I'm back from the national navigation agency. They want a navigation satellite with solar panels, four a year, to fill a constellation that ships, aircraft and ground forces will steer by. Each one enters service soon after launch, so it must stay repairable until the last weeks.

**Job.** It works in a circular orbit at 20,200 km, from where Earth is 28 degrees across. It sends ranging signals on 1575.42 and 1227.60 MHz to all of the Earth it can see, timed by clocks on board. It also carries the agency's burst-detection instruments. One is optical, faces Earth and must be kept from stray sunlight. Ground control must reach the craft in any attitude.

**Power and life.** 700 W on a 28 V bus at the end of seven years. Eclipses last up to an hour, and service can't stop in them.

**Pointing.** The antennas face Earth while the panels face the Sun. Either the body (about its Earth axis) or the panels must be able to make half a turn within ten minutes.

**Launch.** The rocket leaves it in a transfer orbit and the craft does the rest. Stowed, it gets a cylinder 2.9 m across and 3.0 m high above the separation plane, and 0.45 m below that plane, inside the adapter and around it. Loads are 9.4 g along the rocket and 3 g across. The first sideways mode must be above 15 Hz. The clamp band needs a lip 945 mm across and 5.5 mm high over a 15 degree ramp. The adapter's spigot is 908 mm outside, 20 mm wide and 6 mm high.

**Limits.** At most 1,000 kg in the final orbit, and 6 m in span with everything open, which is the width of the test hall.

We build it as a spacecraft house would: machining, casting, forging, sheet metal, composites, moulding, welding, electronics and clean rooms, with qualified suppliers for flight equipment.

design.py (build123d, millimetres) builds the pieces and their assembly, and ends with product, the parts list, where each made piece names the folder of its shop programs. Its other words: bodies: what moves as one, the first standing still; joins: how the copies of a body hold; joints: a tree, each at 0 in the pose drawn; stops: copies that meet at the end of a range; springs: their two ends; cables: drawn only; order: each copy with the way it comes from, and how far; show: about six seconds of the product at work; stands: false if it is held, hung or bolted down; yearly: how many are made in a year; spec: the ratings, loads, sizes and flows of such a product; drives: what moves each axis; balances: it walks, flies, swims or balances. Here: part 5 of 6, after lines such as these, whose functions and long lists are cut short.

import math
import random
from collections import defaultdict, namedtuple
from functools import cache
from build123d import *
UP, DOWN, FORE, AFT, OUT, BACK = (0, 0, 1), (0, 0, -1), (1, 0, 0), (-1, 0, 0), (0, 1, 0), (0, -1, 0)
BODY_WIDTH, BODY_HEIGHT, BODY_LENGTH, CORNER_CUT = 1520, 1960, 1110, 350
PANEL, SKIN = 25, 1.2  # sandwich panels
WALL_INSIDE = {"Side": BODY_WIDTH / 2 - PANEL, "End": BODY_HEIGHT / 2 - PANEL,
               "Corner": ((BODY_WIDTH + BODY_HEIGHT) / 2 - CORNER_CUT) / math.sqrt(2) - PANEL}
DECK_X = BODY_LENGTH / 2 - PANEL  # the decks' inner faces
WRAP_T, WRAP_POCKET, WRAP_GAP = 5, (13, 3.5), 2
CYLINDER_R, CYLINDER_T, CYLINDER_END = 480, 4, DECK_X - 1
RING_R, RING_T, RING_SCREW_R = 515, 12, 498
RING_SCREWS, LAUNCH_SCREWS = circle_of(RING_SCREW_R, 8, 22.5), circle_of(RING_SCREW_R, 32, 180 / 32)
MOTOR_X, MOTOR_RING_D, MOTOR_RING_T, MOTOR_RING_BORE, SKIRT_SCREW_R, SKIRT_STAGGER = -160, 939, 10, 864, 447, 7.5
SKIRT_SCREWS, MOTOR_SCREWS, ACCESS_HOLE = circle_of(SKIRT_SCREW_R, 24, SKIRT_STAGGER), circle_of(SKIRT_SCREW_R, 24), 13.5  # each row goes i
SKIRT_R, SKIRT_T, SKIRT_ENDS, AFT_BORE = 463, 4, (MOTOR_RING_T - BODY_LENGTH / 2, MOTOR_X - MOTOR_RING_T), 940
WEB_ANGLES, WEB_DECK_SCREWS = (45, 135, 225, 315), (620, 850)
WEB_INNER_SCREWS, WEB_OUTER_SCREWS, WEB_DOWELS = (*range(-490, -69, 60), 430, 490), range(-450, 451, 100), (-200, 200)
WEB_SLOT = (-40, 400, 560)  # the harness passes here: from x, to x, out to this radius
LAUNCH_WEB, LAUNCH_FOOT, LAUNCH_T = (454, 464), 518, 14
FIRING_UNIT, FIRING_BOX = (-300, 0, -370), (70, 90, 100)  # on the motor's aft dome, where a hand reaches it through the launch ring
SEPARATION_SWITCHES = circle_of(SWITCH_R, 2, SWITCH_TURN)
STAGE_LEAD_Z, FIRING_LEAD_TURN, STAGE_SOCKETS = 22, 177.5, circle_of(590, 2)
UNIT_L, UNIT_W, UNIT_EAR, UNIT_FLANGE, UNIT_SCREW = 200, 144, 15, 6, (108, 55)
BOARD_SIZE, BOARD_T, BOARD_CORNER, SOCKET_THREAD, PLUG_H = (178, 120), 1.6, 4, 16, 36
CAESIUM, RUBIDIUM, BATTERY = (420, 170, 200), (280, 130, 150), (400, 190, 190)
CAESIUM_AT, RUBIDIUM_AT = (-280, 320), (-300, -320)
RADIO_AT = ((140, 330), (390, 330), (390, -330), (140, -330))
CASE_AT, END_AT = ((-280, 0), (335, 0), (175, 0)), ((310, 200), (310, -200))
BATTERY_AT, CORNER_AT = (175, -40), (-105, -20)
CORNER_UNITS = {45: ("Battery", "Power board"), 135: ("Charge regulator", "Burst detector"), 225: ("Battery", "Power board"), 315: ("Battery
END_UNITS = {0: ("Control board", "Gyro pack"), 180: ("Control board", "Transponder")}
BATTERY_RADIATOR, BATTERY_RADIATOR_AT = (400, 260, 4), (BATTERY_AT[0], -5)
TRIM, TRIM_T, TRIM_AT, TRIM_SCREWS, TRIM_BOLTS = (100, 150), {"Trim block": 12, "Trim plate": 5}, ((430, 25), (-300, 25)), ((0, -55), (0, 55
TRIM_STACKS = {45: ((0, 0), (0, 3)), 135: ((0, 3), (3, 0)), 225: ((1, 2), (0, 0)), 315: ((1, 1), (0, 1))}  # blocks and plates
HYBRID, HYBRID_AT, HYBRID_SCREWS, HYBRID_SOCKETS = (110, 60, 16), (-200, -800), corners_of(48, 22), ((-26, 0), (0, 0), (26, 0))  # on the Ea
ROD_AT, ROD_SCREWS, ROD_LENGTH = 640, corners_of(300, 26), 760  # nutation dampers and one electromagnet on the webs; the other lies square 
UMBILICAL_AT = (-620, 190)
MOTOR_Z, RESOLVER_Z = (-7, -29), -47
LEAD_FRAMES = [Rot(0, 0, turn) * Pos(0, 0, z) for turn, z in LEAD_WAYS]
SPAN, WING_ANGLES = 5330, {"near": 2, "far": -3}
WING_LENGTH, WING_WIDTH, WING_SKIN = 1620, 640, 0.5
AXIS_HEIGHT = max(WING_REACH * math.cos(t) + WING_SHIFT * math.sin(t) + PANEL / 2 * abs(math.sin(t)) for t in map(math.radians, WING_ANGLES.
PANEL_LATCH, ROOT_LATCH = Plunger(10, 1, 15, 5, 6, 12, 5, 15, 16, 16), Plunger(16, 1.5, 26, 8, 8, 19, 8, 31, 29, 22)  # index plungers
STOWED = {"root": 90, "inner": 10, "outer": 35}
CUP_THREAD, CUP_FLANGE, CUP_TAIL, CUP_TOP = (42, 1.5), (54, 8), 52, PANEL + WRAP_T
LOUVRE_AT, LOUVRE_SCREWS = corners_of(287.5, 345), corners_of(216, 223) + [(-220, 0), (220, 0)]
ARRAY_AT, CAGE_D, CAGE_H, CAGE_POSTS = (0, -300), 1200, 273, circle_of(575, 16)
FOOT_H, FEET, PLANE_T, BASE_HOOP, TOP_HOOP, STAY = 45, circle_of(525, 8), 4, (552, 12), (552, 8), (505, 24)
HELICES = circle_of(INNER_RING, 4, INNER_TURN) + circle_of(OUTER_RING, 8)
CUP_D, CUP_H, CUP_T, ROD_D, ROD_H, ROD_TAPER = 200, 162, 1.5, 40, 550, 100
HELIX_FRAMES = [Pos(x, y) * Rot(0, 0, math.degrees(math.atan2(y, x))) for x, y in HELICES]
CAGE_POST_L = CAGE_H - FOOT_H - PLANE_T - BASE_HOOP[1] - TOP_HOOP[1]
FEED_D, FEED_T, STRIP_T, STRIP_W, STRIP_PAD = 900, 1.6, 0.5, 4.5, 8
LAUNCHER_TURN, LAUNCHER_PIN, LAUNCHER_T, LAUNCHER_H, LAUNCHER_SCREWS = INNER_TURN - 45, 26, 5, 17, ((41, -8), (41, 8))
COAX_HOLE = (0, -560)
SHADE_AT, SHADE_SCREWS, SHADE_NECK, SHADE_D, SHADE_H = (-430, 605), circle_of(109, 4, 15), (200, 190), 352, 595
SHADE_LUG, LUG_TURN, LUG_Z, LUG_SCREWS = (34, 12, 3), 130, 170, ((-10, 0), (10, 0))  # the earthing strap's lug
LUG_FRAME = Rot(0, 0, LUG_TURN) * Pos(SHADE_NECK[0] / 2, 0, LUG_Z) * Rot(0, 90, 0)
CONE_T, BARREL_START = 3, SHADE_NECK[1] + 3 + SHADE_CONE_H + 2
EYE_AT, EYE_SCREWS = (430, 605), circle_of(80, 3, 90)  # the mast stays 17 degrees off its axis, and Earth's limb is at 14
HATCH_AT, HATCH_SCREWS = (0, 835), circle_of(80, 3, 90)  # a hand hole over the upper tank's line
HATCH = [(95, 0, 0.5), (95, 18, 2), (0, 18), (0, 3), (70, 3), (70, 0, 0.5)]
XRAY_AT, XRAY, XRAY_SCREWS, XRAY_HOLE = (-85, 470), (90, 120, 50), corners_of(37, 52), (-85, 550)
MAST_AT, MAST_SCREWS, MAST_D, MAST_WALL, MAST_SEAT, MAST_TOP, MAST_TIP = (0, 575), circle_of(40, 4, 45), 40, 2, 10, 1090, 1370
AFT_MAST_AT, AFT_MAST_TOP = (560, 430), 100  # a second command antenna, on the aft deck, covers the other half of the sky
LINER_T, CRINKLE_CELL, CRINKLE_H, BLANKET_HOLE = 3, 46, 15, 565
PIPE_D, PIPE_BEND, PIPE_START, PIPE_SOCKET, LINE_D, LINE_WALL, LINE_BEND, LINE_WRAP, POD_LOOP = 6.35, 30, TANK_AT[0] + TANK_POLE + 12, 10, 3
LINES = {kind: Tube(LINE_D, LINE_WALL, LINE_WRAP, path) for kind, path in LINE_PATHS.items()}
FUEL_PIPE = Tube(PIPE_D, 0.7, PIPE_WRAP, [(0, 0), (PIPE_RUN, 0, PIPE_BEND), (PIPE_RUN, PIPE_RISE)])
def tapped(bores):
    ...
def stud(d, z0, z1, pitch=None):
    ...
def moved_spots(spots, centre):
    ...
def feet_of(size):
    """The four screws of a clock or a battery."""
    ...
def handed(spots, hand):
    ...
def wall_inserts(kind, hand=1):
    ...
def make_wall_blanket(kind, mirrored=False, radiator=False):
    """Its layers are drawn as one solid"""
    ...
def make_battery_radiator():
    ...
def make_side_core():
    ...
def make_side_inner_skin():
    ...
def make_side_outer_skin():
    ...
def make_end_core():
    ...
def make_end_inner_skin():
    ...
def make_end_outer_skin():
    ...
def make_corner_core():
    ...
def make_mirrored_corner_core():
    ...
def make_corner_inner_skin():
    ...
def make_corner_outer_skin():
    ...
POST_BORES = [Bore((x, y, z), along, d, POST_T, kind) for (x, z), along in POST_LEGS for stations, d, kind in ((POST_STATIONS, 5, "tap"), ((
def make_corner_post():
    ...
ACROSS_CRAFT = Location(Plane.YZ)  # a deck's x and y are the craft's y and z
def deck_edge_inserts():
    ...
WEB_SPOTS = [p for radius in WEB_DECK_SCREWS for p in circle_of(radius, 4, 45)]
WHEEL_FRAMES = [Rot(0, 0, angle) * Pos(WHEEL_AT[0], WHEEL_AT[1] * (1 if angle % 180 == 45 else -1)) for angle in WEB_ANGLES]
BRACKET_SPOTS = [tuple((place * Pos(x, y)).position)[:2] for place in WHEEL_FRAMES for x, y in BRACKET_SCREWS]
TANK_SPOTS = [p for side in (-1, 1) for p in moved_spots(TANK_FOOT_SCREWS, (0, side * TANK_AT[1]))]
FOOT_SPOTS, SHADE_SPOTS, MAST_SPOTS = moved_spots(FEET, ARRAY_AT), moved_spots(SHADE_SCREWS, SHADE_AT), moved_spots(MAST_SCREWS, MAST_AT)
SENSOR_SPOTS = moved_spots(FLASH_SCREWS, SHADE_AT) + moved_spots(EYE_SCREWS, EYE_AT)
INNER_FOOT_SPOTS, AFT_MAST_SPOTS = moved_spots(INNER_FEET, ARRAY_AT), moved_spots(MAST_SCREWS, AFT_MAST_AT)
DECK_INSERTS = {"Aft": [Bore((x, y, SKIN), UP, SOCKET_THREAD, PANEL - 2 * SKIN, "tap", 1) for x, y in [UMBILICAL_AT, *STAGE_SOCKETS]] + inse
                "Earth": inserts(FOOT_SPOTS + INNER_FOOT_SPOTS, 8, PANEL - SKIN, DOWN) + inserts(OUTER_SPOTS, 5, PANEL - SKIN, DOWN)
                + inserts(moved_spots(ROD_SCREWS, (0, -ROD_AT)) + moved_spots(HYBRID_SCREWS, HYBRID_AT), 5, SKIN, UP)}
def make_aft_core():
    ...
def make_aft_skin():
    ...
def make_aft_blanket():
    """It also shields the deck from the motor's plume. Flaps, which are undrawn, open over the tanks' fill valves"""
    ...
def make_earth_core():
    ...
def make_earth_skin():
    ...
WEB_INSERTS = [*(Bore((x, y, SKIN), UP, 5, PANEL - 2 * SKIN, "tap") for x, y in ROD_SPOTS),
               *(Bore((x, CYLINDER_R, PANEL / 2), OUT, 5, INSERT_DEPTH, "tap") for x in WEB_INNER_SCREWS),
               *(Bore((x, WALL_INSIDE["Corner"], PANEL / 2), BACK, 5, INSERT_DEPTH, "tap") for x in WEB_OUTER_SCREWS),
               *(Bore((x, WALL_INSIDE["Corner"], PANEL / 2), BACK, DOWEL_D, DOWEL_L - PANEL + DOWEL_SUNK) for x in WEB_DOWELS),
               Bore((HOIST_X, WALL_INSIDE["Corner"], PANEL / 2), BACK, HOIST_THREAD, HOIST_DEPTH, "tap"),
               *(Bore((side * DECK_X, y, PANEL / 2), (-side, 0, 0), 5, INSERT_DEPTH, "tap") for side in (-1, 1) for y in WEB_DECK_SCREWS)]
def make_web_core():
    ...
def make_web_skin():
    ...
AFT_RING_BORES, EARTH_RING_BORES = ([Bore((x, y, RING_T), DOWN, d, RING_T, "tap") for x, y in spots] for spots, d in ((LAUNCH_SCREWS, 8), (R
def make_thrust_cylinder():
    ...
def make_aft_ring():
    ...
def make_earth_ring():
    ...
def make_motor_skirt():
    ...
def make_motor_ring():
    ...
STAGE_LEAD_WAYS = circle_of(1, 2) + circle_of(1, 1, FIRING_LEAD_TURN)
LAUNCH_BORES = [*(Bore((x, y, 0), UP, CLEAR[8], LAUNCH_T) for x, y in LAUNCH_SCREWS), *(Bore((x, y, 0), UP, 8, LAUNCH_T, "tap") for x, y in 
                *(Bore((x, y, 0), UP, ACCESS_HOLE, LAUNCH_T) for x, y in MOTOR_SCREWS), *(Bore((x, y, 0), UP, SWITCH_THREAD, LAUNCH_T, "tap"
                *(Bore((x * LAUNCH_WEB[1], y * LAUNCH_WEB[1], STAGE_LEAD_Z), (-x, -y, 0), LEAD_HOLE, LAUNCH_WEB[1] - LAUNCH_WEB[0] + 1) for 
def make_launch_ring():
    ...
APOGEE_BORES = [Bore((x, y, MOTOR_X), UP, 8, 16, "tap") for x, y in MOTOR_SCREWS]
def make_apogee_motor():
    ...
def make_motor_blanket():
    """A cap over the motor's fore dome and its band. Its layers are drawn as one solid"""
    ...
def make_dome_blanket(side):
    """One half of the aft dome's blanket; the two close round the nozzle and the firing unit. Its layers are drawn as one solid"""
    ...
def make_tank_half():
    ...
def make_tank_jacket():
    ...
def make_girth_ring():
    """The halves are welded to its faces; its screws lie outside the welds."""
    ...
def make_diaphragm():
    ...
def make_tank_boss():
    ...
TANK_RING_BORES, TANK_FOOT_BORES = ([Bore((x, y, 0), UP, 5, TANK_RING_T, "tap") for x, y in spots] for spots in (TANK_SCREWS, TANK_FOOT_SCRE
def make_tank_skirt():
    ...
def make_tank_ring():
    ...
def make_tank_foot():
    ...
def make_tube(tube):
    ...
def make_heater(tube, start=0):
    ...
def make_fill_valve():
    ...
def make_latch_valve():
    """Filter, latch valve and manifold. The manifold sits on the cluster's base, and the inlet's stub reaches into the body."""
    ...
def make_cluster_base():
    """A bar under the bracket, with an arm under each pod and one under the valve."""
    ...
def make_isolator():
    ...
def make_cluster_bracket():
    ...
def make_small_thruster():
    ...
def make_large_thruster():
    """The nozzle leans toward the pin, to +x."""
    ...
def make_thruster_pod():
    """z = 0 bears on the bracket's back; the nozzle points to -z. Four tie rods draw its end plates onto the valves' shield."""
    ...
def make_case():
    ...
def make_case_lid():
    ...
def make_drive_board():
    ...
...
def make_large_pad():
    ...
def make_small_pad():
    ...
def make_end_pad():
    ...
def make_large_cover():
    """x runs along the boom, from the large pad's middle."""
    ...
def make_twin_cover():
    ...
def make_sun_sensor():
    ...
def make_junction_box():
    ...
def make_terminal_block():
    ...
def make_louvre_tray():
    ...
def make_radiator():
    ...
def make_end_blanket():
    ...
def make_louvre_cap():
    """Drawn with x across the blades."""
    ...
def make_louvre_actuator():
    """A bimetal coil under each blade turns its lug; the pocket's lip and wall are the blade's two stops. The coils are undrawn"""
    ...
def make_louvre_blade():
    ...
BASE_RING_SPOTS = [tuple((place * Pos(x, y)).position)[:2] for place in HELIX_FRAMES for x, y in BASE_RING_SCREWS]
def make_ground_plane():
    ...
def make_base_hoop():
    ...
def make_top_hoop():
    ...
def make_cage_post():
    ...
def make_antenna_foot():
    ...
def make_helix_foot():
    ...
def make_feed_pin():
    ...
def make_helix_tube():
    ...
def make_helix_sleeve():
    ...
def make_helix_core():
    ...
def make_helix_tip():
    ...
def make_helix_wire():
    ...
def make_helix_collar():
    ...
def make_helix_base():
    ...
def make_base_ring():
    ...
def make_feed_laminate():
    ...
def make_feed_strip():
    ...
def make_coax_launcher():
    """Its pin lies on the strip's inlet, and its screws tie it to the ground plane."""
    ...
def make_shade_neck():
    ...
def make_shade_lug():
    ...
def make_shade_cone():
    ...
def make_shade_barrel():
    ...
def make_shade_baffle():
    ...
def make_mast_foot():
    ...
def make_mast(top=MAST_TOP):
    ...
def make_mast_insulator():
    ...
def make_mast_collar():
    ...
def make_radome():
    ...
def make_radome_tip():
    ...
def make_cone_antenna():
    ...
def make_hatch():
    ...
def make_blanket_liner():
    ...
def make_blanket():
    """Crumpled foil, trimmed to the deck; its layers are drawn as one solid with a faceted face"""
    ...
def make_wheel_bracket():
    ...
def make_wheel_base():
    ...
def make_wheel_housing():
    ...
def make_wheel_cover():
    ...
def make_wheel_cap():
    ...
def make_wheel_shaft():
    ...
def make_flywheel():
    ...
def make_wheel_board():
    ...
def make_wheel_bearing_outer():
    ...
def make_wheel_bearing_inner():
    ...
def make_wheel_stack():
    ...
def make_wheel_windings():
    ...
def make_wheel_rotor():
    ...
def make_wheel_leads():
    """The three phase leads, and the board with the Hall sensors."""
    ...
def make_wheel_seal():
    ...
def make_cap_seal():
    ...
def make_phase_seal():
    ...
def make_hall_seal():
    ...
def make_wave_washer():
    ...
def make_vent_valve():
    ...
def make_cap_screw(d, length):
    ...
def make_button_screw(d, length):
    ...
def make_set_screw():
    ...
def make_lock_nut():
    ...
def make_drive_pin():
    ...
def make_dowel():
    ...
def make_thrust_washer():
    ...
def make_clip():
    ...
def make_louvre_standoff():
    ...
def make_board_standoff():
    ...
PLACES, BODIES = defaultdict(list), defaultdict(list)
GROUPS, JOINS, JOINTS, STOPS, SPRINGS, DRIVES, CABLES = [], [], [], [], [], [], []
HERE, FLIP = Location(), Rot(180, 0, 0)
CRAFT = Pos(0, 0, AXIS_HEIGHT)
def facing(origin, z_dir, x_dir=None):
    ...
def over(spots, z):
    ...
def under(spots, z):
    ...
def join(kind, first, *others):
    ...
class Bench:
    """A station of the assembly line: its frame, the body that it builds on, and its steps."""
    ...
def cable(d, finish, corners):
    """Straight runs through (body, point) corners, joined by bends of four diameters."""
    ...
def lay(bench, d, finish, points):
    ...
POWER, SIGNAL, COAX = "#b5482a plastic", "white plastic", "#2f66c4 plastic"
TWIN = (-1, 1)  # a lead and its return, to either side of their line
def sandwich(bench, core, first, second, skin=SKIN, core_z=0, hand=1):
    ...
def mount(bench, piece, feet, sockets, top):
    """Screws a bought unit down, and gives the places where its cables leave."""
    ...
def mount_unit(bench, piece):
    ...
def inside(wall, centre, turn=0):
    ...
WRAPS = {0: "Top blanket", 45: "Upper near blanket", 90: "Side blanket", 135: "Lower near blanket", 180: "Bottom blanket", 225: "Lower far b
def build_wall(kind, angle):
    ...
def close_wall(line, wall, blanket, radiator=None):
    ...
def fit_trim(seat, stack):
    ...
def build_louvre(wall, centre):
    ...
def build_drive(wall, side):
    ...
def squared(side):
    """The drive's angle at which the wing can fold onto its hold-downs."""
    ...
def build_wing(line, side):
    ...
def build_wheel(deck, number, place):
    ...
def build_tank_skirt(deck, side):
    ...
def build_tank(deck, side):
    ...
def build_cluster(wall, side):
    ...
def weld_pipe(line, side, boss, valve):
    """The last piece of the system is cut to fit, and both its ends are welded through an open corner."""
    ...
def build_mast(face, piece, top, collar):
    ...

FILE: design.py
def build_earth_face(face):
    join("glue", face.put("Blanket liner"), EARTH_SKIN)  # hook-and-loop tape
    join("glue", face.put("Blanket", Pos(0, 0, LINER_T)), "Blanket liner-1")  # stitched and taped at the edges
    face.drive("Antenna foot", over(FOOT_SPOTS + INNER_FOOT_SPOTS, 0))
    array = Bench("antenna", face.at * Pos(*ARRAY_AT, FOOT_H))
    hoop_top = PLANE_T + BASE_HOOP[1]
    plane, laminate = array.put("Ground plane"), array.put("Feed laminate", Pos(0, 0, -FEED_T), DOWN)
    feed = array.put("Feed strip", Pos(0, 0, -FEED_T - STRIP_T), DOWN)
    join("glue", laminate, plane, feed)
    launcher = array.on(Pos(0, 0, -FEED_T) * Rot(0, 0, LAUNCHER_TURN) * FLIP)
    launcher.put("Coax launcher")
    launcher.drive("Screw M4x12", over(LAUNCHER_SCREWS, LAUNCHER_T))
    rings = array.put("Base ring", [place * Pos(0, 0, PLANE_T) for place in HELIX_FRAMES])
    array.drive("Screw M4x12", under(BASE_RING_SPOTS, 0))
    feet = array.put("Helix foot", over(HELICES, PLANE_T))
    for k, (foot, place) in enumerate(zip(feet, over(HELICES, PLANE_T)), 1):
        radiator = Bench(f"helix {k}", array.at * place * Rot(0, 0, 180 * (k > 4)))
        pin = radiator.put("Feed pin")
        join("solder", pin, radiator.put("Helix wire"))
        array.fit(radiator)
        join("glue", foot, pin)
    array.drive("Screw M4x12", under(HELICES, -FEED_T - STRIP_T))
    rods = array.put("Helix tube", over(HELICES, PLANE_T), travel=ROD_H)
    for k, (tube, foot, place) in enumerate(zip(rods, feet, over(HELICES, PLANE_T)), 1):
        load = Bench(f"helix core {k}", array.at * place)
        tip = load.put("Helix tip", Pos(0, 0, ROD_H - ROD_TAPER))
        join("glue", tip, load.put("Helix core", way=DOWN), tube)
        array.fit(load, UP, 300)
        join("glue", tube, foot)
    sleeves = array.put("Helix sleeve", over(HELICES, PLANE_T), travel=ROD_H)
    for sleeve, ring, cup in zip(sleeves, rings, array.put("Helix base", under(HELICES, PLANE_T + CUP_H - CUP_T), travel=ROD_H)):
        join("glue", sleeve, plane, cup)  # conductive adhesive: sleeve and cup are part of the ground
        join("glue", ring, cup)
    for pair in zip(rods, array.put("Helix collar", over(HELICES, PLANE_T + CUP_H), travel=ROD_H)):
        join("glue", *pair)
    array.put("Base hoop", Pos(0, 0, PLANE_T), travel=ROD_H)
    array.put("Cage post", over(CAGE_POSTS, hoop_top))
    array.drive("Screw M6x25", under(CAGE_POSTS, 0))
    array.put("Top hoop", Pos(0, 0, hoop_top + CAGE_POST_L), travel=ROD_H)
    array.drive("Screw M6x20", over(CAGE_POSTS, CAGE_H - FOOT_H))
    face.fit(array)
    face.drive("Screw M6x25", over(FOOT_SPOTS, FOOT_H + hoop_top))
    face.drive("Screw M6x16", over(INNER_FOOT_SPOTS, FOOT_H + PLANE_T), ROD_H + 50)

    shade, hood = face.on(Pos(*SHADE_AT)), Bench("shade", face.at * Pos(*SHADE_AT))
    neck = shade.put("Shade neck", travel=150)
    shade.drive("Screw M5x35", over(SHADE_SCREWS, 20))
    shade.on(LUG_FRAME).put("Shade lug")
    shade.on(LUG_FRAME).drive("Screw M4x8", over(LUG_SCREWS, SHADE_LUG[2]))
    cone, barrel = hood.put("Shade cone", Pos(0, 0, SHADE_NECK[1] + CONE_T)), hood.put("Shade barrel", Pos(0, 0, BARREL_START))
    join("glue", barrel, cone, hood.put("Shade baffle", Pos(0, 0, BARREL_START + 90), travel=200))
    shade.fit(hood)
    join("glue", neck, cone)

    mount(face.on(Pos(*XRAY_AT)), "X-ray sensor", XRAY_SCREWS, [], 0)
    return launcher.point(LAUNCHER_PIN, 0, LAUNCHER_H)


# The harness runs round the thrust cylinder in lanes, through the slots of the webs. Its ties, one every 150, are undrawn
HARNESS_R, LANE_R, LANE_GAP, LANES = 545, 500, 2, [WEB_SLOT[0] + 14]
# Every cable to a side or corner wall has a loop of 380 or more: the wall is plugged in, and unplugged, while it is held so far off the body.
SERVICE_LOOP, CORNER_LOOP, SIDE_LOOP = 190, (70, 240), (60, 165, 220)  # long; wide and high; wide, high over the cases and high over the radios


def on_cylinder(x, radius, angle):
    return Vector(x, radius * math.cos(angle), AXIS_HEIGHT + radius * math.sin(angle))


def from_side_wall(start, way, lane):
    wide, low, high = SIDE_LOOP
    z = start.Z - AXIS_HEIGHT
    y, beside = (WALL_INSIDE["Side"] - low, abs(z) + wide) if abs(z) < UNIT_L / 2 else (WALL_INSIDE["Side"] - high, abs(z) - wide)
    y, beside, turn = -way.Y * y, math.copysign(beside, z), min(start.X, lane) - SERVICE_LOOP
    loop = [Vector(x, y, AXIS_HEIGHT + level) for x, level in ((start.X, z), (turn, z), (turn, beside), (lane, beside))]
    return [start, *loop, on_cylinder(lane, LANE_R, math.atan2(beside, y))], math.atan2(beside, y)


def to_cylinder(plug, lane, reach):
    """From a plug to its lane: the corners, and the angle at which they arrive."""
    start, way = plug.position, Plane(plug).z_dir
    corners, flat, slope = [start], Vector(0, start.Y, start.Z - AXIS_HEIGHT), Vector(0, way.Y, way.Z)
    if abs(way.Y) > 0.99:
        return from_side_wall(start, way, lane)
    if slope.length < 0.1 and flat.length < HARNESS_R + 40:
        return [start, Vector(lane, start.Y, start.Z)], math.atan2(flat.Z, flat.Y)
    if slope.length < 0.1:
        corners.append(start + way * reach)
        way = slope = -flat.normalized()
    elif slope.length > 0.99 and abs(abs(way.Y) - abs(way.Z)) < 0.01:  # on a corner wall
        wide, high = CORNER_LOOP
        rise, turn = high - WALL_INSIDE["Corner"] - flat.dot(way), Vector(SERVICE_LOOP if start.X < BATTERY_AT[0] else -SERVICE_LOOP, 0, 0)
        out = start + way * rise
        corners += [out, out + turn, out + turn + way * wide, out + way * wide]
        flat += way * (rise + wide)
    b, c = flat.dot(slope) / slope.length ** 2, (flat.length ** 2 - HARNESS_R ** 2) / slope.length ** 2
    arrival = corners[-1] + way * (-b - math.sqrt(b * b - c))
    angle = math.atan2(arrival.Z - AXIS_HEIGHT, arrival.Y)
    if abs(arrival.X - lane) < 70:
        return corners + [corners[-1] + way * 0.5 * (arrival - corners[-1]).length, on_cylinder(lane, LANE_R + 10, angle)], angle
    return corners + [arrival, on_cylinder(lane, HARNESS_R, angle)], angle


def harness(a, b, d=6, finish=SIGNAL, reach=60, before=()):
    """before: the cable's corners ahead of a."""
    lane = LANES[-1] + d / 2
    LANES.append(lane + d / 2 + LANE_GAP)
    corners, angle = to_cylinder(a, lane, reach)
    round_cylinder(([*before, *corners], angle), to_cylinder(b, lane, 60), lane, d, finish)


def round_cylinder(source, target, lane, d, finish):
    (first, start), (last, end) = source, target
    turn = (end - start + math.pi) % (2 * math.pi) - math.pi
    count = max(round(abs(turn) / 0.25), 2)
    ring = [on_cylinder(lane, LANE_R, start + turn * k / count) for k in range(1, count)]
    corners = first + ring + last[::-1] if abs(turn) > 0.1 else first[:-1] + last[-2::-1]  # close neighbours need no lane
    cable(d, finish, [("bus", p) for p in corners])


def hop(a, b, d=6, finish=SIGNAL, rise=35):
    """Between two plugs on one wall."""
    way = Plane(a).z_dir
    top = max(a.position.dot(way), b.position.dot(way)) + rise
    cable(d, finish, [("bus", p) for p in (a.position, *(q.position + way * (top - q.position.dot(way)) for q in (a, b)), b.position)])


LINE = Bench("satellite", CRAFT * ACROSS_CRAFT)
aft, floor = LINE.on(Pos(0, 0, -DECK_X - PANEL)), LINE.on(Pos(0, 0, -DECK_X))
sandwich(aft, "Aft core", "Aft skin", "Aft skin")
aft.drive("Arming plug", under([UMBILICAL_AT], 0))
aft.drive("Connector", under(STAGE_SOCKETS, 0))
for places in (under([AFT_MAST_AT], 0), over([AFT_MAST_AT], PANEL)):
    join("press", "Aft core-1", *aft.drive("Split grommet", places))
core = Bench("thrust cylinder", LINE.at)
cylinder = core.put("Thrust cylinder")
join("weld", cylinder, core.put("Aft ring", Pos(0, 0, -DECK_X), DOWN), core.put("Earth ring", Pos(0, 0, DECK_X - RING_T)))  # TIG
LINE.fit(core)
MAGNETS = []
for angle, piece in zip(WEB_ANGLES, ("Electromagnet", None, "Nutation damper", "Nutation damper")):
    web = Bench(f"web {angle}", CRAFT * Rot(angle, 0, 0) * Pos(0, 0, -PANEL / 2))
    join("glue", cylinder, sandwich(web, "Web core", "Web skin", "Web skin")[2])  # its edge is filled and bedded in epoxy paste
    seat = web.on(Pos(0, ROD_AT) * FLIP if angle % 180 == 45 else Pos(0, ROD_AT, PANEL))
    if piece:
        mount(seat, piece, ROD_SCREWS, [], 0)
    if piece == "Electromagnet":
        MAGNETS.append(seat.at * facing((ROD_LENGTH / 2, 0, 28), FORE))
    station = LINE.on(LINE.at.inverse() * web.at)
    station.fit(web, OUT)
    station.drive("Button screw M5x16", [facing((x, CYLINDER_R - CYLINDER_T, PANEL / 2), BACK) for x in WEB_INNER_SCREWS], 90, then=[BODY_LENGTH, 0, 0])
WHEELS = [build_wheel(floor, k, place) for k, place in enumerate(WHEEL_FRAMES, 1)]
for side in (1, -1):
    build_tank_skirt(floor, side)
aft.drive("Screw M5x35", under(WEB_SPOTS, 0))
aft.drive("Screw M5x30", under(BRACKET_SPOTS + TANK_SPOTS, 0))
BOSSES, HEATERS = zip(*(build_tank(floor, side) for side in (1, -1)))

earth = Bench("earth deck", LINE.at * Pos(0, 0, DECK_X))
EARTH_SKIN = sandwich(earth, "Earth core", "Earth skin", "Earth skin")[1]
for places in (under([MAST_AT, COAX_HOLE, XRAY_HOLE], 0), over([MAST_AT, COAX_HOLE, XRAY_HOLE], PANEL)):
    join("press", "Earth core-1", *earth.drive("Split grommet", places))
mount(inside(earth, (0, -ROD_AT)), "Electromagnet", ROD_SCREWS, [], 0)
MAGNETS.append(earth.at * Pos(40 - ROD_LENGTH / 2, -ROD_AT, -46) * FLIP)

HYBRID_PLUGS = mount(inside(earth, HYBRID_AT), "Hybrid", HYBRID_SCREWS, HYBRID_SOCKETS, HYBRID[2])
earth.put("Flash sensor", Pos(*SHADE_AT, PANEL), travel=200)
earth.put("Earth sensor", Pos(*EYE_AT, PANEL), travel=200)
earth.drive("Screw M5x35", under(SENSOR_SPOTS, 0))
LINE.fit(earth, UP, 200)
LINE.drive("Screw M5x35", over(WEB_SPOTS + RING_SCREWS, DECK_X + PANEL))

RADIO = {"near": ("Power amplifier", "Modulator", "Synthesiser", "Navigation data unit"), "far": ("Diplexer", "Power amplifier", "Modulator", "Baseband processor")}
SIDES, UNITS, KNIVES, VALVES = {}, defaultdict(list), {}, []
# The side bays are shut once their walls are on: each wall is plugged in first, on its cables' loops.
for side, angle in (("near", 90), ("far", 270)):
    wall = build_wall("Side", angle)
    clocks = [mount(inside(wall.bench, at), piece, feet_of(size), clock_sockets(size), size[2] - 40)
              for piece, size, at in (("Caesium clock", CAESIUM, CAESIUM_AT), ("Rubidium clock", RUBIDIUM, RUBIDIUM_AT))]
    radios = [mount_unit(inside(wall.bench, at, 90), piece) for piece, at in zip(RADIO[side], RADIO_AT)]
    cases = [mount_unit(inside(wall.bench, at, 90), piece) for piece, at in zip(("Drive board", "Control board", "Payload board"), CASE_AT)]
    SIDES[side], KNIVES[angle] = (wall.bench, clocks, radios, cases, build_drive(wall.bench, side)), wall.knives
    for centre in LOUVRE_AT:
        build_louvre(wall.bench, centre)
    close_wall(LINE, wall, WRAPS[angle])

# The end walls stay on once their pipes are welded; their boxes come out through the corners.
for (angle, pieces), side, boss in zip(END_UNITS.items(), (1, -1), BOSSES):
    wall = build_wall("End", angle)
    for piece, at in zip(pieces, END_AT):
        UNITS[piece].append(mount_unit(inside(wall.bench, at, 90), piece))
    valve, lead = build_cluster(close_wall(LINE, wall, WRAPS[angle]), side)
    VALVES.append(lead)
    weld_pipe(LINE, side, boss, valve)

# The antennas go on, and the end bays are plugged in, while the corners are still open.
FACE = LINE.on(Pos(0, 0, DECK_X + PANEL))
FEED_SOCKET = build_earth_face(FACE)
CONE_SOCKETS = [build_mast(FACE.on(Pos(*MAST_AT)), "Mast", MAST_TOP, collar=True)]

for angle, (store, box) in CORNER_UNITS.items():
    wall = build_wall("Corner", angle)
    store_at, box_at, radiator_at, *seats = handed([BATTERY_AT, CORNER_AT, BATTERY_RADIATOR_AT, *TRIM_AT], wall.hand)
    radiator = wall.bench.put("Battery radiator", Pos(*radiator_at, PANEL)) if store == "Battery" else None
    UNITS[store].append(mount(inside(wall.bench, store_at), store, feet_of(BATTERY), BATTERY_SOCKETS, BATTERY[2] - 20))
    UNITS[box].append(mount_unit(inside(wall.bench, box_at, 90), box))
    for seat, counts in zip(seats, TRIM_STACKS[angle]):
        fit_trim(inside(wall.bench, seat), [piece for piece, count in zip(TRIM_T, counts) for _ in range(count)])
    KNIVES[angle] = wall.knives
    close_wall(LINE, wall, WRAPS[angle], radiator)

FACE.put("Hatch", Pos(*HATCH_AT))
FACE.drive("Screw M5x30", over(moved_spots(HATCH_SCREWS, HATCH_AT), HATCH[1][1]))
join("glue", "Aft skin-1", aft.put("Aft blanket", Pos(0, 0, -WRAP_T), DOWN))  # hook-and-loop tape
CONE_SOCKETS.append(build_mast(aft.on(Pos(*AFT_MAST_AT) * FLIP), "Aft mast", AFT_MAST_TOP, collar=False))
for side in WING_ANGLES:
    build_wing(LINE, side)

# At the launch site, when all tests are done.
stage, skirt = Bench("motor stage", LINE.at), Bench("motor skirt", LINE.at)
shell = skirt.put("Motor skirt")
join("weld", shell, skirt.put("Motor ring", Pos(0, 0, SKIRT_ENDS[0] - MOTOR_RING_T), DOWN), skirt.put("Motor ring", Pos(0, 0, SKIRT_ENDS[1]) * Rot(0, 0, SKIRT_STAGGER)))  # TIG
ring = stage.on(Pos(0, 0, -BODY_LENGTH / 2) * FLIP)
launch_ring = ring.put("Launch ring")
for x, y in STAGE_LEAD_WAYS:
    for radius, way in zip(LAUNCH_WEB, (-1, 1)):
        join("press", launch_ring, *ring.drive("Lead bush", [facing((x * radius, y * radius, STAGE_LEAD_Z), (way * x, way * y, 0))], 15))
ring.drive("Separation switch", over(SEPARATION_SWITCHES, LAUNCH_T))
stage.fit(skirt)
stage.drive("Screw M8x25", over(SKIRT_SCREWS, SKIRT_ENDS[0]), 450)
apogee = Bench("wrapped motor", LINE.at)
join("glue", apogee.put("Apogee motor"), apogee.put("Motor blanket", travel=700), apogee.put("Lower dome blanket", way=BACK, travel=500),
     apogee.put("Upper dome blanket", way=OUT, travel=500))  # high-temperature adhesive
stage.fit(apogee, UP, 900)
stage.drive("Screw M8x25", under(MOTOR_SCREWS, SKIRT_ENDS[1]), 500)
LINE.fit(stage, DOWN, 1100)
aft.drive("Screw M8x50", under(LAUNCH_SCREWS, -LAUNCH_T), 60)


def stage_lead(start, way, socket):
    """Out through the launch ring's web, and over to the plug on the aft deck."""
    (x, y), radius, top = way, LAUNCH_FOOT + 20, PLUG_H + 30
    lay(ring, 3, POWER, [*start, (x * radius, y * radius, STAGE_LEAD_Z), (x * radius, y * radius, top), (*socket, top), (*socket, PLUG_H)])


for (x, y), way, socket in zip(SEPARATION_SWITCHES, STAGE_LEAD_WAYS, STAGE_SOCKETS):
    stage_lead([(x, y - 8 * way[0], STAGE_LEAD_Z), (x, 0, STAGE_LEAD_Z)], way, socket)
(x, y, z), way = FIRING_UNIT, STAGE_LEAD_WAYS[2]
stage_lead([(x, y, 20 - z - BODY_LENGTH / 2), (x, y, STAGE_LEAD_Z), (way[0] * (60 - x), way[1] * (60 - x), STAGE_LEAD_Z)], way, STAGE_SOCKETS[1])

# Rails: the strings work at 29.3 V and give the 28 V bus 25.1 A at end of life (11.5 near, 13.6 far), through the slip rings and a fuse and blocking diodes on each power board. Three fused
# 35 Ah batteries join it through the charge regulator; each wing's junction box switches its surplus into that wing's shunts. One clock runs, and three are cold spares.
# The bought units then draw 16.8 A, the heaters 1.3 on average, the wheels 0.7, boards and magnets 0.75: 19.6 A. Putting back an eclipse of 56 minutes takes 3.0 A, and 2.5 are left.
# Each power board has five fused feeds: its side's drives (7 A, fuse 10 A) and payload (7.8 A, fuse 15 A), its two clocks (2.1 A, fuse 5 A), the transponder (0.9 A, fuse 2 A),
# and the heaters of one tank, pipe and cluster (2 A, fuse 4 A). The batteries feed their own heaters. The payload board gives each unit a fuse and a cable, and each clock a switch too.
# A comparator with a band-gap reference drops the payload, and then drives and clocks, when the bus is low; the transponder can shed the payload, and the clock runs on.
# The arming plug's loops reach both power boards through the regulator: pulling it cuts drives, clocks and payload, lit or not.
# The drive, control, payload and wheel boards make their own 5 V, 0.1 A, and each branch from them has its fuse.
# Wing motors (28 V, 0.5 A each): a bridge each on that side's drive board, which also reads the resolver and, over the slip ring, the sun sensors and the latch switch.
# Wheel motors (28 V, 2 A): the three-phase driver, shunts and Hall inputs of the wheel's own board, fed and commanded by the control board on the side wall.
# Eleven thrusters, the latch valve's two coils, a wing's seven thermal knives (six together, then the boom's), the motor's firing unit (28 V, 0.4 A each), and an electromagnet: each of
# the other two control boards. Valves, knives and firing unit are dead on both leads until that board's separation switch has closed and its controller has armed them.
# One RS-485 link joins the drive, control, payload and wheel boards, the gyros, the Earth sensor and the transponder, which also loads the navigation data unit. There are no brakes or fans.
# Coax apart, a line that runs alone is a sheathed cable with its return inside.
# Signal: four clocks, synthesiser (carrier to both modulators), navigation data unit, baseband processor, two modulators, two amplifiers, diplexer, feed strip, twelve helices.
# The transponder sends and listens on both cone antennas at once, through the hybrid.
(regulator,), (transponder,), (gyros,) = (UNITS[piece] for piece in ("Charge regulator", "Transponder", "Gyro pack"))
for battery, socket in zip(UNITS["Battery"], regulator):
    harness(battery[0], socket, 8, POWER)
harness(aft.at * Pos(*UMBILICAL_AT, 14), regulator[5], 6, POWER, 120)
for k, ((wall, clocks, radios, (driver, attitude, payload), slip_ring), angle) in enumerate(zip(SIDES.values(), (90, 270))):
    power, command, detector = (UNITS[piece][k] for piece in ("Power board", "Control board", "Burst detector"))
    for a, b in ((slip_ring[0], power[0]), (regulator[3 + k], power[1]), (power[2], driver[0]), (power[3], payload[0])):
        harness(a, b, 7, POWER)
    harness(HEATERS[k], power[2], 4, POWER)
    harness(power[2], transponder[0], 4, POWER)
    harness(aft.at * Pos(*STAGE_SOCKETS[1 - k], 14), command[2], 4, POWER)
    for a, b in ((attitude[1], WHEELS[1 + 2 * k]), (attitude[2], WHEELS[(2 + 2 * k) % 4]), (attitude[3], command[0]), (command[1], VALVES[k]),
                 (command[2], MAGNETS[1 - k]), (payload[3], detector[0])):
        harness(a, b, 5)
    hop(command[3], (gyros, transponder)[k][0], 5)
    for *others, last in (KNIVES[angle + turn] for turn in (-45, 0, 45)):
        harness(last, command[2], 3, POWER)
        for a, b in zip(others, others[1:] + [last]):
            hop(a, b, 3, POWER, 20)
    hop(driver[1], attitude[0], 6, POWER, 105)
    hop(driver[3], slip_ring[1], 5, rise=25)
    hop(attitude[3], payload[1], 3)
    for sockets in clocks:
        hop(payload[1], sockets[0], 4, POWER, 25)
    for piece, sockets in zip(RADIO[list(SIDES)[k]], radios):
        if piece != "Diplexer":
            hop(payload[2 if piece in ("Power amplifier", "Modulator") else 3], sockets[0], 4, POWER, 25)
    for n in (3, 2, 1):
        hop(radios[n][2], radios[n - 1][3], 4, COAX, 75)
    for n, way in enumerate(LEAD_FRAMES):
        plug = wall.at.inverse() * driver[2]
        x, y, top = plug.position + Vector(4 * n - 4, 0, 0)
        d, finish, end, leads = (1.6, POWER, -46, TWIN) if n < len(MOTOR_Z) else (2, SIGNAL, -44, (0,))
        for beside in leads:
            start, bend = ((way * Pos(along, beside, 0 if beside else -0.7)).position for along in (end, -130 + 8 * n))
            low = top - 30 - 5 * n
            lay(wall, d, finish, [tuple(start), tuple(bend), (bend.X, bend.Y, low), (x, y + beside, low), (x, y + beside, top)])
tails = [earth.at * Pos(*at, PANEL - SENSOR_DEPTH - PLUG_H) * FLIP for at in (SHADE_AT, EYE_AT)]
harness(tails[0], UNITS["Burst detector"][0][1], 5)
harness(tails[1], gyros[1], 5)
(amplifier, modulator, synthesiser, data_unit), (diplexer, _, far_modulator, baseband) = (SIDES[side][2] for side in WING_ANGLES)
for k, rise in enumerate((42, 65)):
    hop(SIDES["near"][1][k][2], synthesiser[4 + k], 4, COAX, rise)
    harness(SIDES["far"][1][k][2], synthesiser[6 + k], 4, COAX)
for a, b in ((data_unit[3], baseband[3]), (baseband[4], modulator[4]), (amplifier[2], diplexer[0]), (synthesiser[8], far_modulator[4]), (transponder[1], HYBRID_PLUGS[1])):
    harness(a, b, 4, COAX)
harness(transponder[2], gyros[2], 4)
harness(transponder[3], data_unit[4], 4)
low = FACE.at * Pos(*COAX_HOLE, 12)
harness(low * FLIP, diplexer[2], 4, COAX, 110, [FEED_SOCKET, Vector(low.position.X, FEED_SOCKET.Y, FEED_SOCKET.Z)])
for socket, top, plug in zip(CONE_SOCKETS, (MAST_TOP, AFT_MAST_TOP), HYBRID_PLUGS[::2]):
    harness(socket, plug, 4, COAX, top + 100)
harness(FACE.at * Pos(*XRAY_HOLE, 25) * FLIP, UNITS["Burst detector"][0][2], 4, SIGNAL, 110, [FACE.point(XRAY_AT[0], XRAY_AT[1] + XRAY[1] / 2, 25)])


def copies(name, piece):
    return [place * piece for place in PLACES[name]]


if __name__ == "__main__":
    assembly = Compound(children=[
        *copies("Aft core", make_aft_core()),  # Aft core
        *copies("Aft skin", make_aft_skin()),  # Aft skin
        *copies("Arming plug", make_connector()),  # Arming plug
        *copies("Hold-down", make_hold_down()),  # Hold-down
        *copies("Upper hold-down", make_hold_down()),  # Upper hold-down
        *copies("Aft blanket", make_aft_blanket()),  # Aft blanket
        *copies("Separation switch", make_separation_switch()),  # Separation switch
        *copies("Screw M8x50", make_cap_screw(8, 50)),  # Screw M8x50
        *copies("Thrust cylinder", make_thrust_cylinder()),  # Thrust cylinder
        *copies("Motor ring", make_motor_ring()),  # Motor ring
        *copies("Motor skirt", make_motor_skirt()),  # Motor skirt
        *copies("Aft ring", make_aft_ring()),  # Aft ring
        *copies("Earth ring", make_earth_ring()),  # Earth ring
        *copies("Grommet", make_grommet()),  # Grommet
        *copies("Split grommet", make_split_grommet()),  # Split grommet
        *copies("Launch ring", make_launch_ring()),  # Launch ring
        *copies("Screw M6x16", make_cap_screw(6, 16)),  # Screw M6x16
        *copies("Web core", make_web_core()),  # Web core
        *copies("Web skin", make_web_skin()),  # Web skin
        *copies("Electromagnet", make_electromagnet()),  # Electromagnet
        *copies("Screw M5x16", make_cap_screw(5, 16)),  # Screw M5x16
        *copies("Nutation damper", make_nutation_damper()),  # Nutation damper
        *copies("Wheel bracket", make_wheel_bracket()),  # Wheel bracket
        *copies("Wheel base", make_wheel_base()),  # Wheel base
        *copies("Board standoff", make_board_standoff()),  # Board standoff
        *copies("Wheel board", make_wheel_board()),  # Wheel board
        *copies("Screw M3x6", make_button_screw(3, 6)),  # Screw M3x6
        *copies("Wheel housing", make_wheel_housing()),  # Wheel housing
        *copies("Screw M5x20", make_cap_screw(5, 20)),  # Screw M5x20
        *copies("Connector", make_connector()),  # Connector
        *copies("Phase seal", make_phase_seal()),  # Phase seal
        *copies("Hall seal", make_hall_seal()),  # Hall seal
        *copies("Wheel bearing outer", make_wheel_bearing_outer()),  # Wheel bearing outer
        *copies("Wheel bearing inner", make_wheel_bearing_inner()),  # Wheel bearing inner
        *copies("Wheel stack", make_wheel_stack()),  # Wheel stack
        *copies("Wheel windings", make_wheel_windings()),  # Wheel windings
        *copies("Wheel leads", make_wheel_leads()),  # Wheel leads
        *copies("Wheel shaft", make_wheel_shaft()),  # Wheel shaft
        *copies("Wheel rotor", make_wheel_rotor()),  # Wheel rotor
        *copies("Flywheel", make_flywheel()),  # Flywheel
        *copies("Screw M4x12", make_cap_screw(4, 12)),  # Screw M4x12
        *copies("Wheel seal", make_wheel_seal()),  # Wheel seal
        *copies("Wheel cover", make_wheel_cover()),  # Wheel cover
        *copies("Wave washer", make_wave_washer()),  # Wave washer
        *copies("Cap seal", make_cap_seal()),  # Cap seal
        *copies("Wheel cap", make_wheel_cap()),  # Wheel cap
        *copies("Vent valve", make_vent_valve()),  # Vent valve
        *copies("Tank skirt", make_tank_skirt()),  # Tank skirt
        *copies("Tank foot", make_tank_foot()),  # Tank foot
        *copies("Tank ring", make_tank_ring()),  # Tank ring
        *copies("Screw M5x35", make_button_screw(5, 35)),  # Screw M5x35
        *copies("Screw M5x30", make_button_screw(5, 30)),  # Screw M5x30
        *copies("Girth ring", make_girth_ring()),  # Girth ring
        *copies("Diaphragm", make_diaphragm()),  # Diaphragm
        *copies("Tank half", make_tank_half()),  # Tank half
        *copies("Tank boss", make_tank_boss()),  # Tank boss
        *copies("Fill valve", make_fill_valve()),  # Fill valve
        *copies("Fuel pipe", make_tube(FUEL_PIPE)),  # Fuel pipe
        *copies("Tank jacket", make_tank_jacket()),  # Tank jacket
        *copies("Pipe heater", make_heater(FUEL_PIPE, PIPE_SOCKET)),  # Pipe heater
        *copies("Screw M6x20", make_cap_screw(6, 20)),  # Screw M6x20
        *copies("Apogee motor", make_apogee_motor()),  # Apogee motor
        *copies("Motor blanket", make_motor_blanket()),  # Motor blanket
        *copies("Lower dome blanket", make_dome_blanket(-1)),  # Lower dome blanket
        *copies("Upper dome blanket", make_dome_blanket(1)),  # Upper dome blanket
        *copies("Screw M8x25", make_cap_screw(8, 25)),  # Screw M8x25
        *copies("Earth core", make_earth_core()),  # Earth core
        *copies("Earth skin", make_earth_skin()),  # Earth skin
        *copies("Flash sensor", make_flash_sensor()),  # Flash sensor
        *copies("Earth sensor", make_earth_sensor()),  # Earth sensor
        *copies("X-ray sensor", make_xray_sensor()),  # X-ray sensor
        *copies("Hatch", make_hatch()),  # Hatch
        *copies("Hybrid", make_hybrid()),  # Hybrid
        *copies("Side core", make_side_core()),  # Side core
        *copies("Side inner skin", make_side_inner_skin()),  # Side inner skin
        *copies("Side outer skin", make_side_outer_skin()),  # Side outer skin
        *copies("Corner post", make_corner_post()),  # Corner post
        *copies("Dowel", make_dowel()),  # Dowel
        *copies("Side blanket", make_wall_blanket("Side")),  # Side blanket
        *copies("Caesium clock", make_caesium_clock()),  # Caesium clock
        *copies("Rubidium clock", make_rubidium_clock()),  # Rubidium clock
        *copies("Power amplifier", make_unit("Power amplifier")),  # Power amplifier
        *copies("Modulator", make_unit("Modulator")),  # Modulator
        *copies("Synthesiser", make_unit("Synthesiser")),  # Synthesiser
        *copies("Navigation data unit", make_unit("Navigation data unit")),  # Navigation data unit
        *copies("Case", make_case()),  # Case
        *copies("Drive board", make_drive_board()),  # Drive board
        *copies("Case lid", make_case_lid()),  # Case lid
        *copies("Control board", make_control_board()),  # Control board
        *copies("Payload board", make_payload_board()),  # Payload board
        *copies("Drive housing", make_drive_housing()),  # Drive housing
        *copies("Main bearing outer", make_main_bearing_outer()),  # Main bearing outer
        *copies("Main bearing balls", make_main_bearing_balls()),  # Main bearing balls
        *copies("Main bearing inner", make_main_bearing_inner()),  # Main bearing inner
        *copies("Drive shaft", make_drive_shaft()),  # Drive shaft
        *copies("Shaft sleeve", make_shaft_sleeve()),  # Shaft sleeve
        *copies("Torque motor armature", make_torque_motor_armature()),  # Torque motor armature
        *copies("Torque motor field", make_torque_motor_field()),  # Torque motor field
        *copies("Stator spacer", make_stator_spacer()),  # Stator spacer
        *copies("Resolver rotor", make_resolver_rotor()),  # Resolver rotor
        *copies("Resolver stator", make_resolver_stator()),  # Resolver stator
        *copies("Lead sleeve", make_lead_sleeve()),  # Lead sleeve
        *copies("Drive cover", make_drive_cover()),  # Drive cover
        *copies("Ring nut", make_ring_nut()),  # Ring nut
        *copies("Drive pin", make_drive_pin()),  # Drive pin
        *copies("Slip ring stator", make_slip_ring_stator()),  # Slip ring stator
        *copies("Slip ring rotor", make_slip_ring_rotor()),  # Slip ring rotor
        *copies("Screw M4x25", make_cap_screw(4, 25)),  # Screw M4x25
        *copies("Louvre tray", make_louvre_tray()),  # Louvre tray
        *copies("Radiator", make_radiator()),  # Radiator
        *copies("End blanket", make_end_blanket()),  # End blanket
        *copies("Louvre standoff", make_louvre_standoff()),  # Louvre standoff
        *copies("Louvre actuator", make_louvre_actuator()),  # Louvre actuator
        *copies("Louvre blade", make_louvre_blade()),  # Louvre blade
        *copies("Louvre cap", make_louvre_cap()),  # Louvre cap
        *copies("Screw M4x8", make_button_screw(4, 8)),  # Screw M4x8
        *copies("Diplexer", make_unit("Diplexer")),  # Diplexer
        *copies("Baseband processor", make_unit("Baseband processor")),  # Baseband processor
        *copies("End core", make_end_core()),  # End core
        *copies("End inner skin", make_end_inner_skin()),  # End inner skin
        *copies("End outer skin", make_end_outer_skin()),  # End outer skin
        *copies("Top blanket", make_wall_blanket("End")),  # Top blanket
        *copies("Bottom blanket", make_wall_blanket("End")),  # Bottom blanket
        *copies("Isolator", make_isolator()),  # Isolator
        *copies("Cluster base", make_cluster_base()),  # Cluster base
        *copies("Button screw M5x16", make_button_screw(5, 16)),  # Button screw M5x16
        *copies("Screw M5x40", make_button_screw(5, 40)),  # Screw M5x40
        *copies("Latch valve", make_latch_valve()),  # Latch valve
        *copies("Cluster bracket", make_cluster_bracket()),  # Cluster bracket
        *copies("Small thruster", make_small_thruster()),  # Small thruster
        *copies("Large thruster", make_large_thruster()),  # Large thruster
        *copies("Thruster pod", make_thruster_pod()),  # Thruster pod
        *copies("Large line", make_tube(LINES["Large"])),  # Large line
        *copies("Inner line", make_tube(LINES["Inner"])),  # Inner line
        *copies("Outer line", make_tube(LINES["Outer"])),  # Outer line
        *copies("Pod line", make_tube(LINES["Pod"])),  # Pod line
        *copies("Large line heater", make_heater(LINES["Large"])),  # Large line heater
        *copies("Inner line heater", make_heater(LINES["Inner"])),  # Inner line heater
        *copies("Outer line heater", make_heater(LINES["Outer"])),  # Outer line heater
        *copies("Pod line heater", make_heater(LINES["Pod"])),  # Pod line heater
        *copies("Battery", make_battery()),  # Battery
        *copies("Charge regulator", make_charge_regulator()),  # Charge regulator
        *copies("Trim block", make_trim("Trim block")),  # Trim block
        *copies("Trim plate", make_trim("Trim plate")),  # Trim plate
        *copies("Screw M5x50", make_button_screw(5, 50)),  # Screw M5x50
        *copies("Corner core", make_corner_core()),  # Corner core
        *copies("Mirrored corner core", make_mirrored_corner_core()),  # Mirrored corner core
        *copies("Corner inner skin", make_corner_inner_skin()),  # Corner inner skin
        *copies("Corner outer skin", make_corner_outer_skin()),  # Corner outer skin
        *copies("Power board", make_power_board()),  # Power board
        *copies("Burst detector", make_unit("Burst detector")),  # Burst detector
        *copies("Battery radiator", make_battery_radiator()),  # Battery radiator
        *copies("Upper near blanket", make_wall_blanket("Corner", radiator=True)),  # Upper near blanket
        *copies("Lower near blanket", make_wall_blanket("Corner", mirrored=True)),  # Lower near blanket
        *copies("Lower far blanket", make_wall_blanket("Corner", radiator=True)),  # Lower far blanket
        *copies("Upper far blanket", make_wall_blanket("Corner", mirrored=True, radiator=True)),  # Upper far blanket
        *copies("Transponder", make_unit("Transponder")),  # Transponder
        *copies("Gyro pack", make_unit("Gyro pack")),  # Gyro pack
        *copies("Blanket liner", make_blanket_liner()),  # Blanket liner
        *copies("Blanket", make_blanket()),  # Blanket
        *copies("Antenna foot", make_antenna_foot()),  # Antenna foot
        *copies("Ground plane", make_ground_plane()),  # Ground plane
        *copies("Feed laminate", make_feed_laminate()),  # Feed laminate
        *copies("Feed strip", make_feed_strip()),  # Feed strip
        *copies("Coax launcher", make_coax_launcher()),  # Coax launcher
        *copies("Helix foot", make_helix_foot()),  # Helix foot
        *copies("Feed pin", make_feed_pin()),  # Feed pin
        *copies("Helix wire", make_helix_wire()),  # Helix wire
        *copies("Helix tube", make_helix_tube()),  # Helix tube
        *copies("Helix tip", make_helix_tip()),  # Helix tip
        *copies("Helix core", make_helix_core()),  # Helix core
        *copies("Helix sleeve", make_helix_sleeve()),  # Helix sleeve
        *copies("Helix base", make_helix_base()),  # Helix base
        *copies("Base ring", make_base_ring()),  # Base ring
        *copies("Helix collar", make_helix_collar()),  # Helix collar
        *copies("Base hoop", make_base_hoop()),  # Base hoop
        *copies("Cage post", make_cage_post()),  # Cage post
        *copies("Screw M6x25", make_cap_screw(6, 25)),  # Screw M6x25
        *copies("Top hoop", make_top_hoop()),  # Top hoop
        *copies("Shade neck", make_shade_neck()),  # Shade neck
        *copies("Shade lug", make_shade_lug()),  # Shade lug
        *copies("Shade cone", make_shade_cone()),  # Shade cone
        *copies("Shade barrel", make_shade_barrel()),  # Shade barrel
        *copies("Shade baffle", make_shade_baffle()),  # Shade baffle
        *copies("Mast foot", make_mast_foot()),  # Mast foot
        *copies("Mast", make_mast()),  # Mast
        *copies("Aft mast", make_mast(AFT_MAST_TOP)),  # Aft mast
        *copies("Mast collar", make_mast_collar()),  # Mast collar
        *copies("Mast insulator", make_mast_insulator()),  # Mast insulator
        *copies("Cone antenna", make_cone_antenna()),  # Cone antenna
        *copies("Radome", make_radome()),  # Radome
        *copies("Radome tip", make_radome_tip()),  # Radome tip
        *copies("Boom hub", make_boom_hub()),  # Boom hub
        *copies("Root fork", make_root_fork()),  # Root fork
        *copies("Bush", make_bush()),  # Bush
        *copies("Latch switch", make_latch_switch()),  # Latch switch
        *copies("Root spring", make_root_spring()),  # Root spring
        *copies("Spring arbor", make_spring_arbor()),  # Spring arbor
        *copies("Root tongue", make_root_tongue()),  # Root tongue
        *copies("Root pin", make_root_pin()),  # Root pin
        *copies("Set screw", make_set_screw()),  # Set screw
        *copies("Damper case", make_damper_case()),  # Damper case
        *copies("Damper rotor", make_damper_rotor()),  # Damper rotor
        *copies("Root latch body", make_root_latch_body()),  # Root latch body
        *copies("Root latch pin", make_root_latch_pin()),  # Root latch pin
        *copies("Lock nut", make_lock_nut()),  # Lock nut
        *copies("Boom", make_boom()),  # Boom
        *copies("Boom cover", make_boom_cover()),  # Boom cover
        *copies("Inner leaf", make_inner_leaf()),  # Inner leaf
        *copies("Panel spring", make_panel_spring()),  # Panel spring
        *copies("Hinge pin", make_hinge_pin()),  # Hinge pin
        *copies("Pin clip", make_clip()),  # Pin clip
        *copies("Thrust washer", make_thrust_washer()),  # Thrust washer
        *copies("Panel damper case", make_panel_damper_case()),  # Panel damper case
        *copies("Panel damper rotor", make_panel_damper_rotor()),  # Panel damper rotor
        *copies("Panel latch body", make_panel_latch_body()),  # Panel latch body
        *copies("Panel latch pin", make_panel_latch_pin()),  # Panel latch pin
        *copies("Boom spacer", make_boom_spacer()),  # Boom spacer
        *copies("Inner panel core", make_inner_panel_core()),  # Inner panel core
        *copies("Inner panel skin", make_inner_panel_skin()),  # Inner panel skin
        *copies("Lead bush", make_lead_bush()),  # Lead bush
        *copies("Band cells", make_band_cells()),  # Band cells
        *copies("Terminal block", make_terminal_block()),  # Terminal block
        *copies("Wing seat", make_wing_seat()),  # Wing seat
        *copies("Boom seat", make_boom_seat()),  # Boom seat
        *copies("Panel keel", make_panel_keel()),  # Panel keel
        *copies("Boom keel", make_boom_keel()),  # Boom keel
        *copies("Tie", make_tie()),  # Tie
        *copies("Panel tab", make_panel_tab()),  # Panel tab
        *copies("Tip rail", make_tip_rail()),  # Tip rail
        *copies("Inner doubler", make_inner_doubler()),  # Inner doubler
        *copies("Outer doubler", make_outer_doubler()),  # Outer doubler
        *copies("Boom box", make_boom_box()),  # Boom box
        *copies("Outer leaf", make_outer_leaf()),  # Outer leaf

        *copies("Outer panel core", make_outer_panel_core()),  # Outer panel core
        *copies("Outer panel skin", make_outer_panel_skin()),  # Outer panel skin
        *copies("Outer cells", make_outer_cells()),  # Outer cells
        *copies("Shunt mat", make_shunt_mat()),  # Shunt mat
        *copies("Shunt frame", make_shunt_frame()),  # Shunt frame
        *copies("Shunt bar", make_shunt_bar()),  # Shunt bar
        *copies("Far shunt mat", make_far_shunt_mat()),  # Far shunt mat
        *copies("Large pad", make_large_pad()),  # Large pad
        *copies("End pad", make_end_pad()),  # End pad
        *copies("Small pad", make_small_pad()),  # Small pad
        *copies("Large cover", make_large_cover()),  # Large cover
        *copies("Twin cover", make_twin_cover()),  # Twin cover
        *copies("Sun sensor", make_sun_sensor()),  # Sun sensor
        *copies("Junction box", make_junction_box()),  # Junction box
    ])

AL, SHEET, STEEL, TITANIUM, SPRING = "aluminium 6061-T6", "aluminium 5052-H32", "stainless steel 303", "titanium grade 2", "stainless spring steel 301"
LAMINATE = "phenolic laminate"
ORANGE, WHITE, GREY, WING_GREY, DARK, BLACK, GOLD = "#d8902c paint", "#ecebe6 paint", "#a3a39c paint", "#6b6a62 paint", "#3e3a38 paint", "#141416 paint", "#c8961e paint"
HINGE_GREY, CELLS, CORE = "#66645c paint", "#264a7c plastic", "#6b6a62 plastic"


def made(name, material, finish, bores=(), folder=None, threads=(), **more):
    entry = {"folder": folder or name.lower().replace(" ", "_"), "material": material, "finish": finish, **more}
    return {name: {**entry, "threads": tapped(bores) + list(threads)} if tapped(bores) or threads else entry}


def bought(name, what, grams, finish, material="aluminium", bores=(), threads=(), **more):
    entry = {"bought": what, "grams": grams, "finish": finish, "material": material, **more}
    return {name: {**entry, "threads": tapped(bores) + list(threads)} if tapped(bores) or threads else entry}


def honeycomb(name, square_metres, bores=(), density=130):
    """Grams: the core at its density in kg a cubic metre, the film adhesive, and 9 for each potted insert."""
    what = f"aluminium honeycomb core {density} kg/m3, cut to outline, with potted inserts and a spool at each screw"
    return bought(name, what, round(square_metres * (density * (PANEL - 2) + 300) + 9 * len(bores)), CORE, bores=bores)


def wrap(name, square_metres, finish, radiator=False):
    window = ", with a radiator window of cover alone" if radiator else ""
    return bought(name, "insulation blanket, 15 layers of metallised film under a smooth cover, cut and hemmed to outline" + window, round(450 * square_metres), finish, "polyimide film")


def motor_wrap(name, square_metres):
    return bought(name, "high-temperature insulation blanket, 10 layers of metallised film and glass tissue, sewn to shape", round(600 * square_metres), "gold", "polyimide film")


def line_heater(kind, watts):
    return bought(f"{kind} line heater", f"heater tape under foil wrap with thermostat and cut-out, 28 V {watts} W", 10 * watts, "gold", "polyimide film and foil")


def hold_down(name, finish):
    """It is finished like the blanket that it lies flush with."""
    return bought(name, "wing hold-down M42x1.5 with cup, tensioner and thermal knife, 3 kN, 28 V 0.4 A", 260, finish, threads=[stud(CUP_THREAD[0], 0, PANEL, CUP_THREAD[1])])


def index_plunger(kind, latch, grams):
    what = f"index plunger M{latch.d}x{latch.pitch}, tapered pin {latch.pin}, travel {latch.travel}, no rest position"
    return {**bought(f"{kind} latch body", what, grams, "stainless steel", "stainless steel", threads=[stud(latch.d, -1, -latch.thread, latch.pitch)]),
            **bought(f"{kind} latch pin", what, grams, "black", "hardened stainless steel pin with a pa6 knob")}


WING_AREA = WING_LENGTH * WING_WIDTH / 1e6
MAIN_BEARING_NAME = "thin section bearing 50 x 66 x 8, angular, 5 kN"
TORQUE_MOTOR, WHEEL_MOTOR = "frameless brushed DC torque motor 100 x 14, bore 50, 0.42 N m, 28 V 0.5 A", "frameless torque motor 50 x 14, bore 26, 0.42 N m, Hall sensors"
RESOLVER, SLIP_RING = "frameless resolver 100 x 10, bore 50", "slip ring on its own bearings, 16 rings of 3 A and 30 of 0.3 A"
# With these dampers a boom opens in 19 s, and an outer panel in 6 s.
DAMPER, BARREL_DAMPER = "rotary viscous damper 44 x 22, 60 N m s", "hollow rotary viscous damper 20 x 23, bore 8, 12 N m s"
CONNECTOR = "keyed circular receptacle M16x1 with sealed plug, 24 contacts of 3 A"
PORT, THRUSTER = [stud(16, 0, -9, 1)], "titanium valve and inlet, nickel alloy chamber"


def joints_to(value, ending):
    return {j["name"]: value for j in JOINTS if j["name"].endswith(ending)}


SHOW = [{"move": {**joints_to(PANEL_LATCH.travel, "latch"), **joints_to(ROOT_LATCH.travel, "root latch"), **squared("near"), **squared("far")}, "seconds": 1},
        *({"move": joints_to(angle, line), "seconds": 0.2 + angle / 200} for line, angle in STOWED.items()),
        *({"move": joints_to(0, line), "seconds": 0.2 + angle / 150} for line, angle in reversed(STOWED.items())),
        {"move": joints_to(0, "latch"), "seconds": 0.2},
        {"move": {**joints_to(0, "wing"), **{f"wheel {k}": 1440 for k in range(1, len(WHEELS) + 1)},
                  **{j["name"]: j["range"][1] for j in JOINTS if "blade" in j["name"]}}, "seconds": 2.5}]

product = {
    "name": "Navigation satellite",
    "yearly": 4,
    "pieces": {
        **honeycomb("Aft core", 1.93, DECK_INSERTS["Aft"] + deck_edge_inserts()), **made("Aft skin", AL, "aluminium"),
        **honeycomb("Earth core", 2.57, DECK_INSERTS["Earth"] + deck_edge_inserts()), **made("Earth skin", AL, "aluminium"),
        **honeycomb("Side core", 1.37, wall_inserts("Side")), **made("Side inner skin", AL, "aluminium"), **made("Side outer skin", AL, "aluminium"),
        **honeycomb("End core", 0.9, wall_inserts("End")), **made("End inner skin", AL, "aluminium"), **made("End outer skin", AL, "aluminium"),
        **honeycomb("Corner core", 0.54, wall_inserts("Corner")), **honeycomb("Mirrored corner core", 0.54, wall_inserts("Corner", -1)),
        **made("Corner inner skin", AL, "aluminium"), **made("Corner outer skin", AL, "aluminium"),
        **wrap("Side blanket", 0.52, ORANGE), **wrap("Top blanket", 0.91, WHITE), **wrap("Bottom blanket", 0.91, ORANGE), **wrap("Aft blanket", 1.91, "#c9a23a paint"),
        **wrap("Upper near blanket", 0.55, WHITE, radiator=True), **wrap("Upper far blanket", 0.55, WHITE, radiator=True), **wrap("Lower near blanket", 0.55, ORANGE),
        **wrap("Lower far blanket", 0.55, ORANGE, radiator=True), **made("Battery radiator", AL, "aluminium"),
        **honeycomb("Web core", 0.47, WEB_INSERTS), **made("Web skin", AL, "aluminium"), **made("Trim plate", "stainless steel 304", "stainless steel"),
        **bought("Trim block", "tungsten alloy balance weight 100 x 150 x 12, two holes of 5.5", 3220, "steel", "tungsten alloy"), "Dowel": {"bought": "ISO2338 8x40", "finish": "stainless steel"},
        **made("Corner post", AL, "aluminium", POST_BORES), **made("Thrust cylinder", SHEET, "aluminium"), **made("Aft ring", AL, "aluminium", AFT_RING_BORES),
        **made("Earth ring", AL, "aluminium", EARTH_RING_BORES), **made("Motor ring", AL, "aluminium"), **made("Motor skirt", SHEET, "aluminium"),
        **made("Launch ring", AL, "aluminium", LAUNCH_BORES),

        **bought("Apogee motor", "solid apogee motor 930, Star 37 class, with safe-and-arm firing unit, burnt out", 64000, "#55524e paint", "titanium", APOGEE_BORES),
        **motor_wrap("Motor blanket", 1.95), **motor_wrap("Lower dome blanket", 0.35), **motor_wrap("Upper dome blanket", 0.35),
        **made("Tank half", TITANIUM, "titanium"), **made("Girth ring", TITANIUM, "titanium"), **bought("Diaphragm", "reversing metal diaphragm 372 for a hydrazine tank", 480, "titanium", TITANIUM),
        **made("Tank boss", TITANIUM, "titanium"), **made("Tank skirt", TITANIUM, "titanium"), **made("Tank ring", TITANIUM, "titanium", TANK_RING_BORES), **made("Tank foot", TITANIUM, "titanium", TANK_FOOT_BORES),
        **made("Fuel pipe", TITANIUM, "titanium"), **made("Large line", TITANIUM, "titanium"), **made("Inner line", TITANIUM, "titanium"), **made("Outer line", TITANIUM, "titanium"),
        **made("Pod line", TITANIUM, "titanium"), **line_heater("Large", 0.5), **line_heater("Inner", 0.5), **line_heater("Outer", 1), **line_heater("Pod", 2),
        **bought("Fill valve", "fill and drain valve 1/4 in, 25 bar", 28, "titanium", TITANIUM),
        **bought("Tank jacket", "insulated heater jacket with thermostat and cut-out for a tank dome of 383, 28 V 5 W", 260, "gold", "polyimide film and foil"),
        **bought("Pipe heater", "heater tape under foil wrap with thermostat and cut-out, 28 V 2 W", 20, "gold", "polyimide film and foil"),
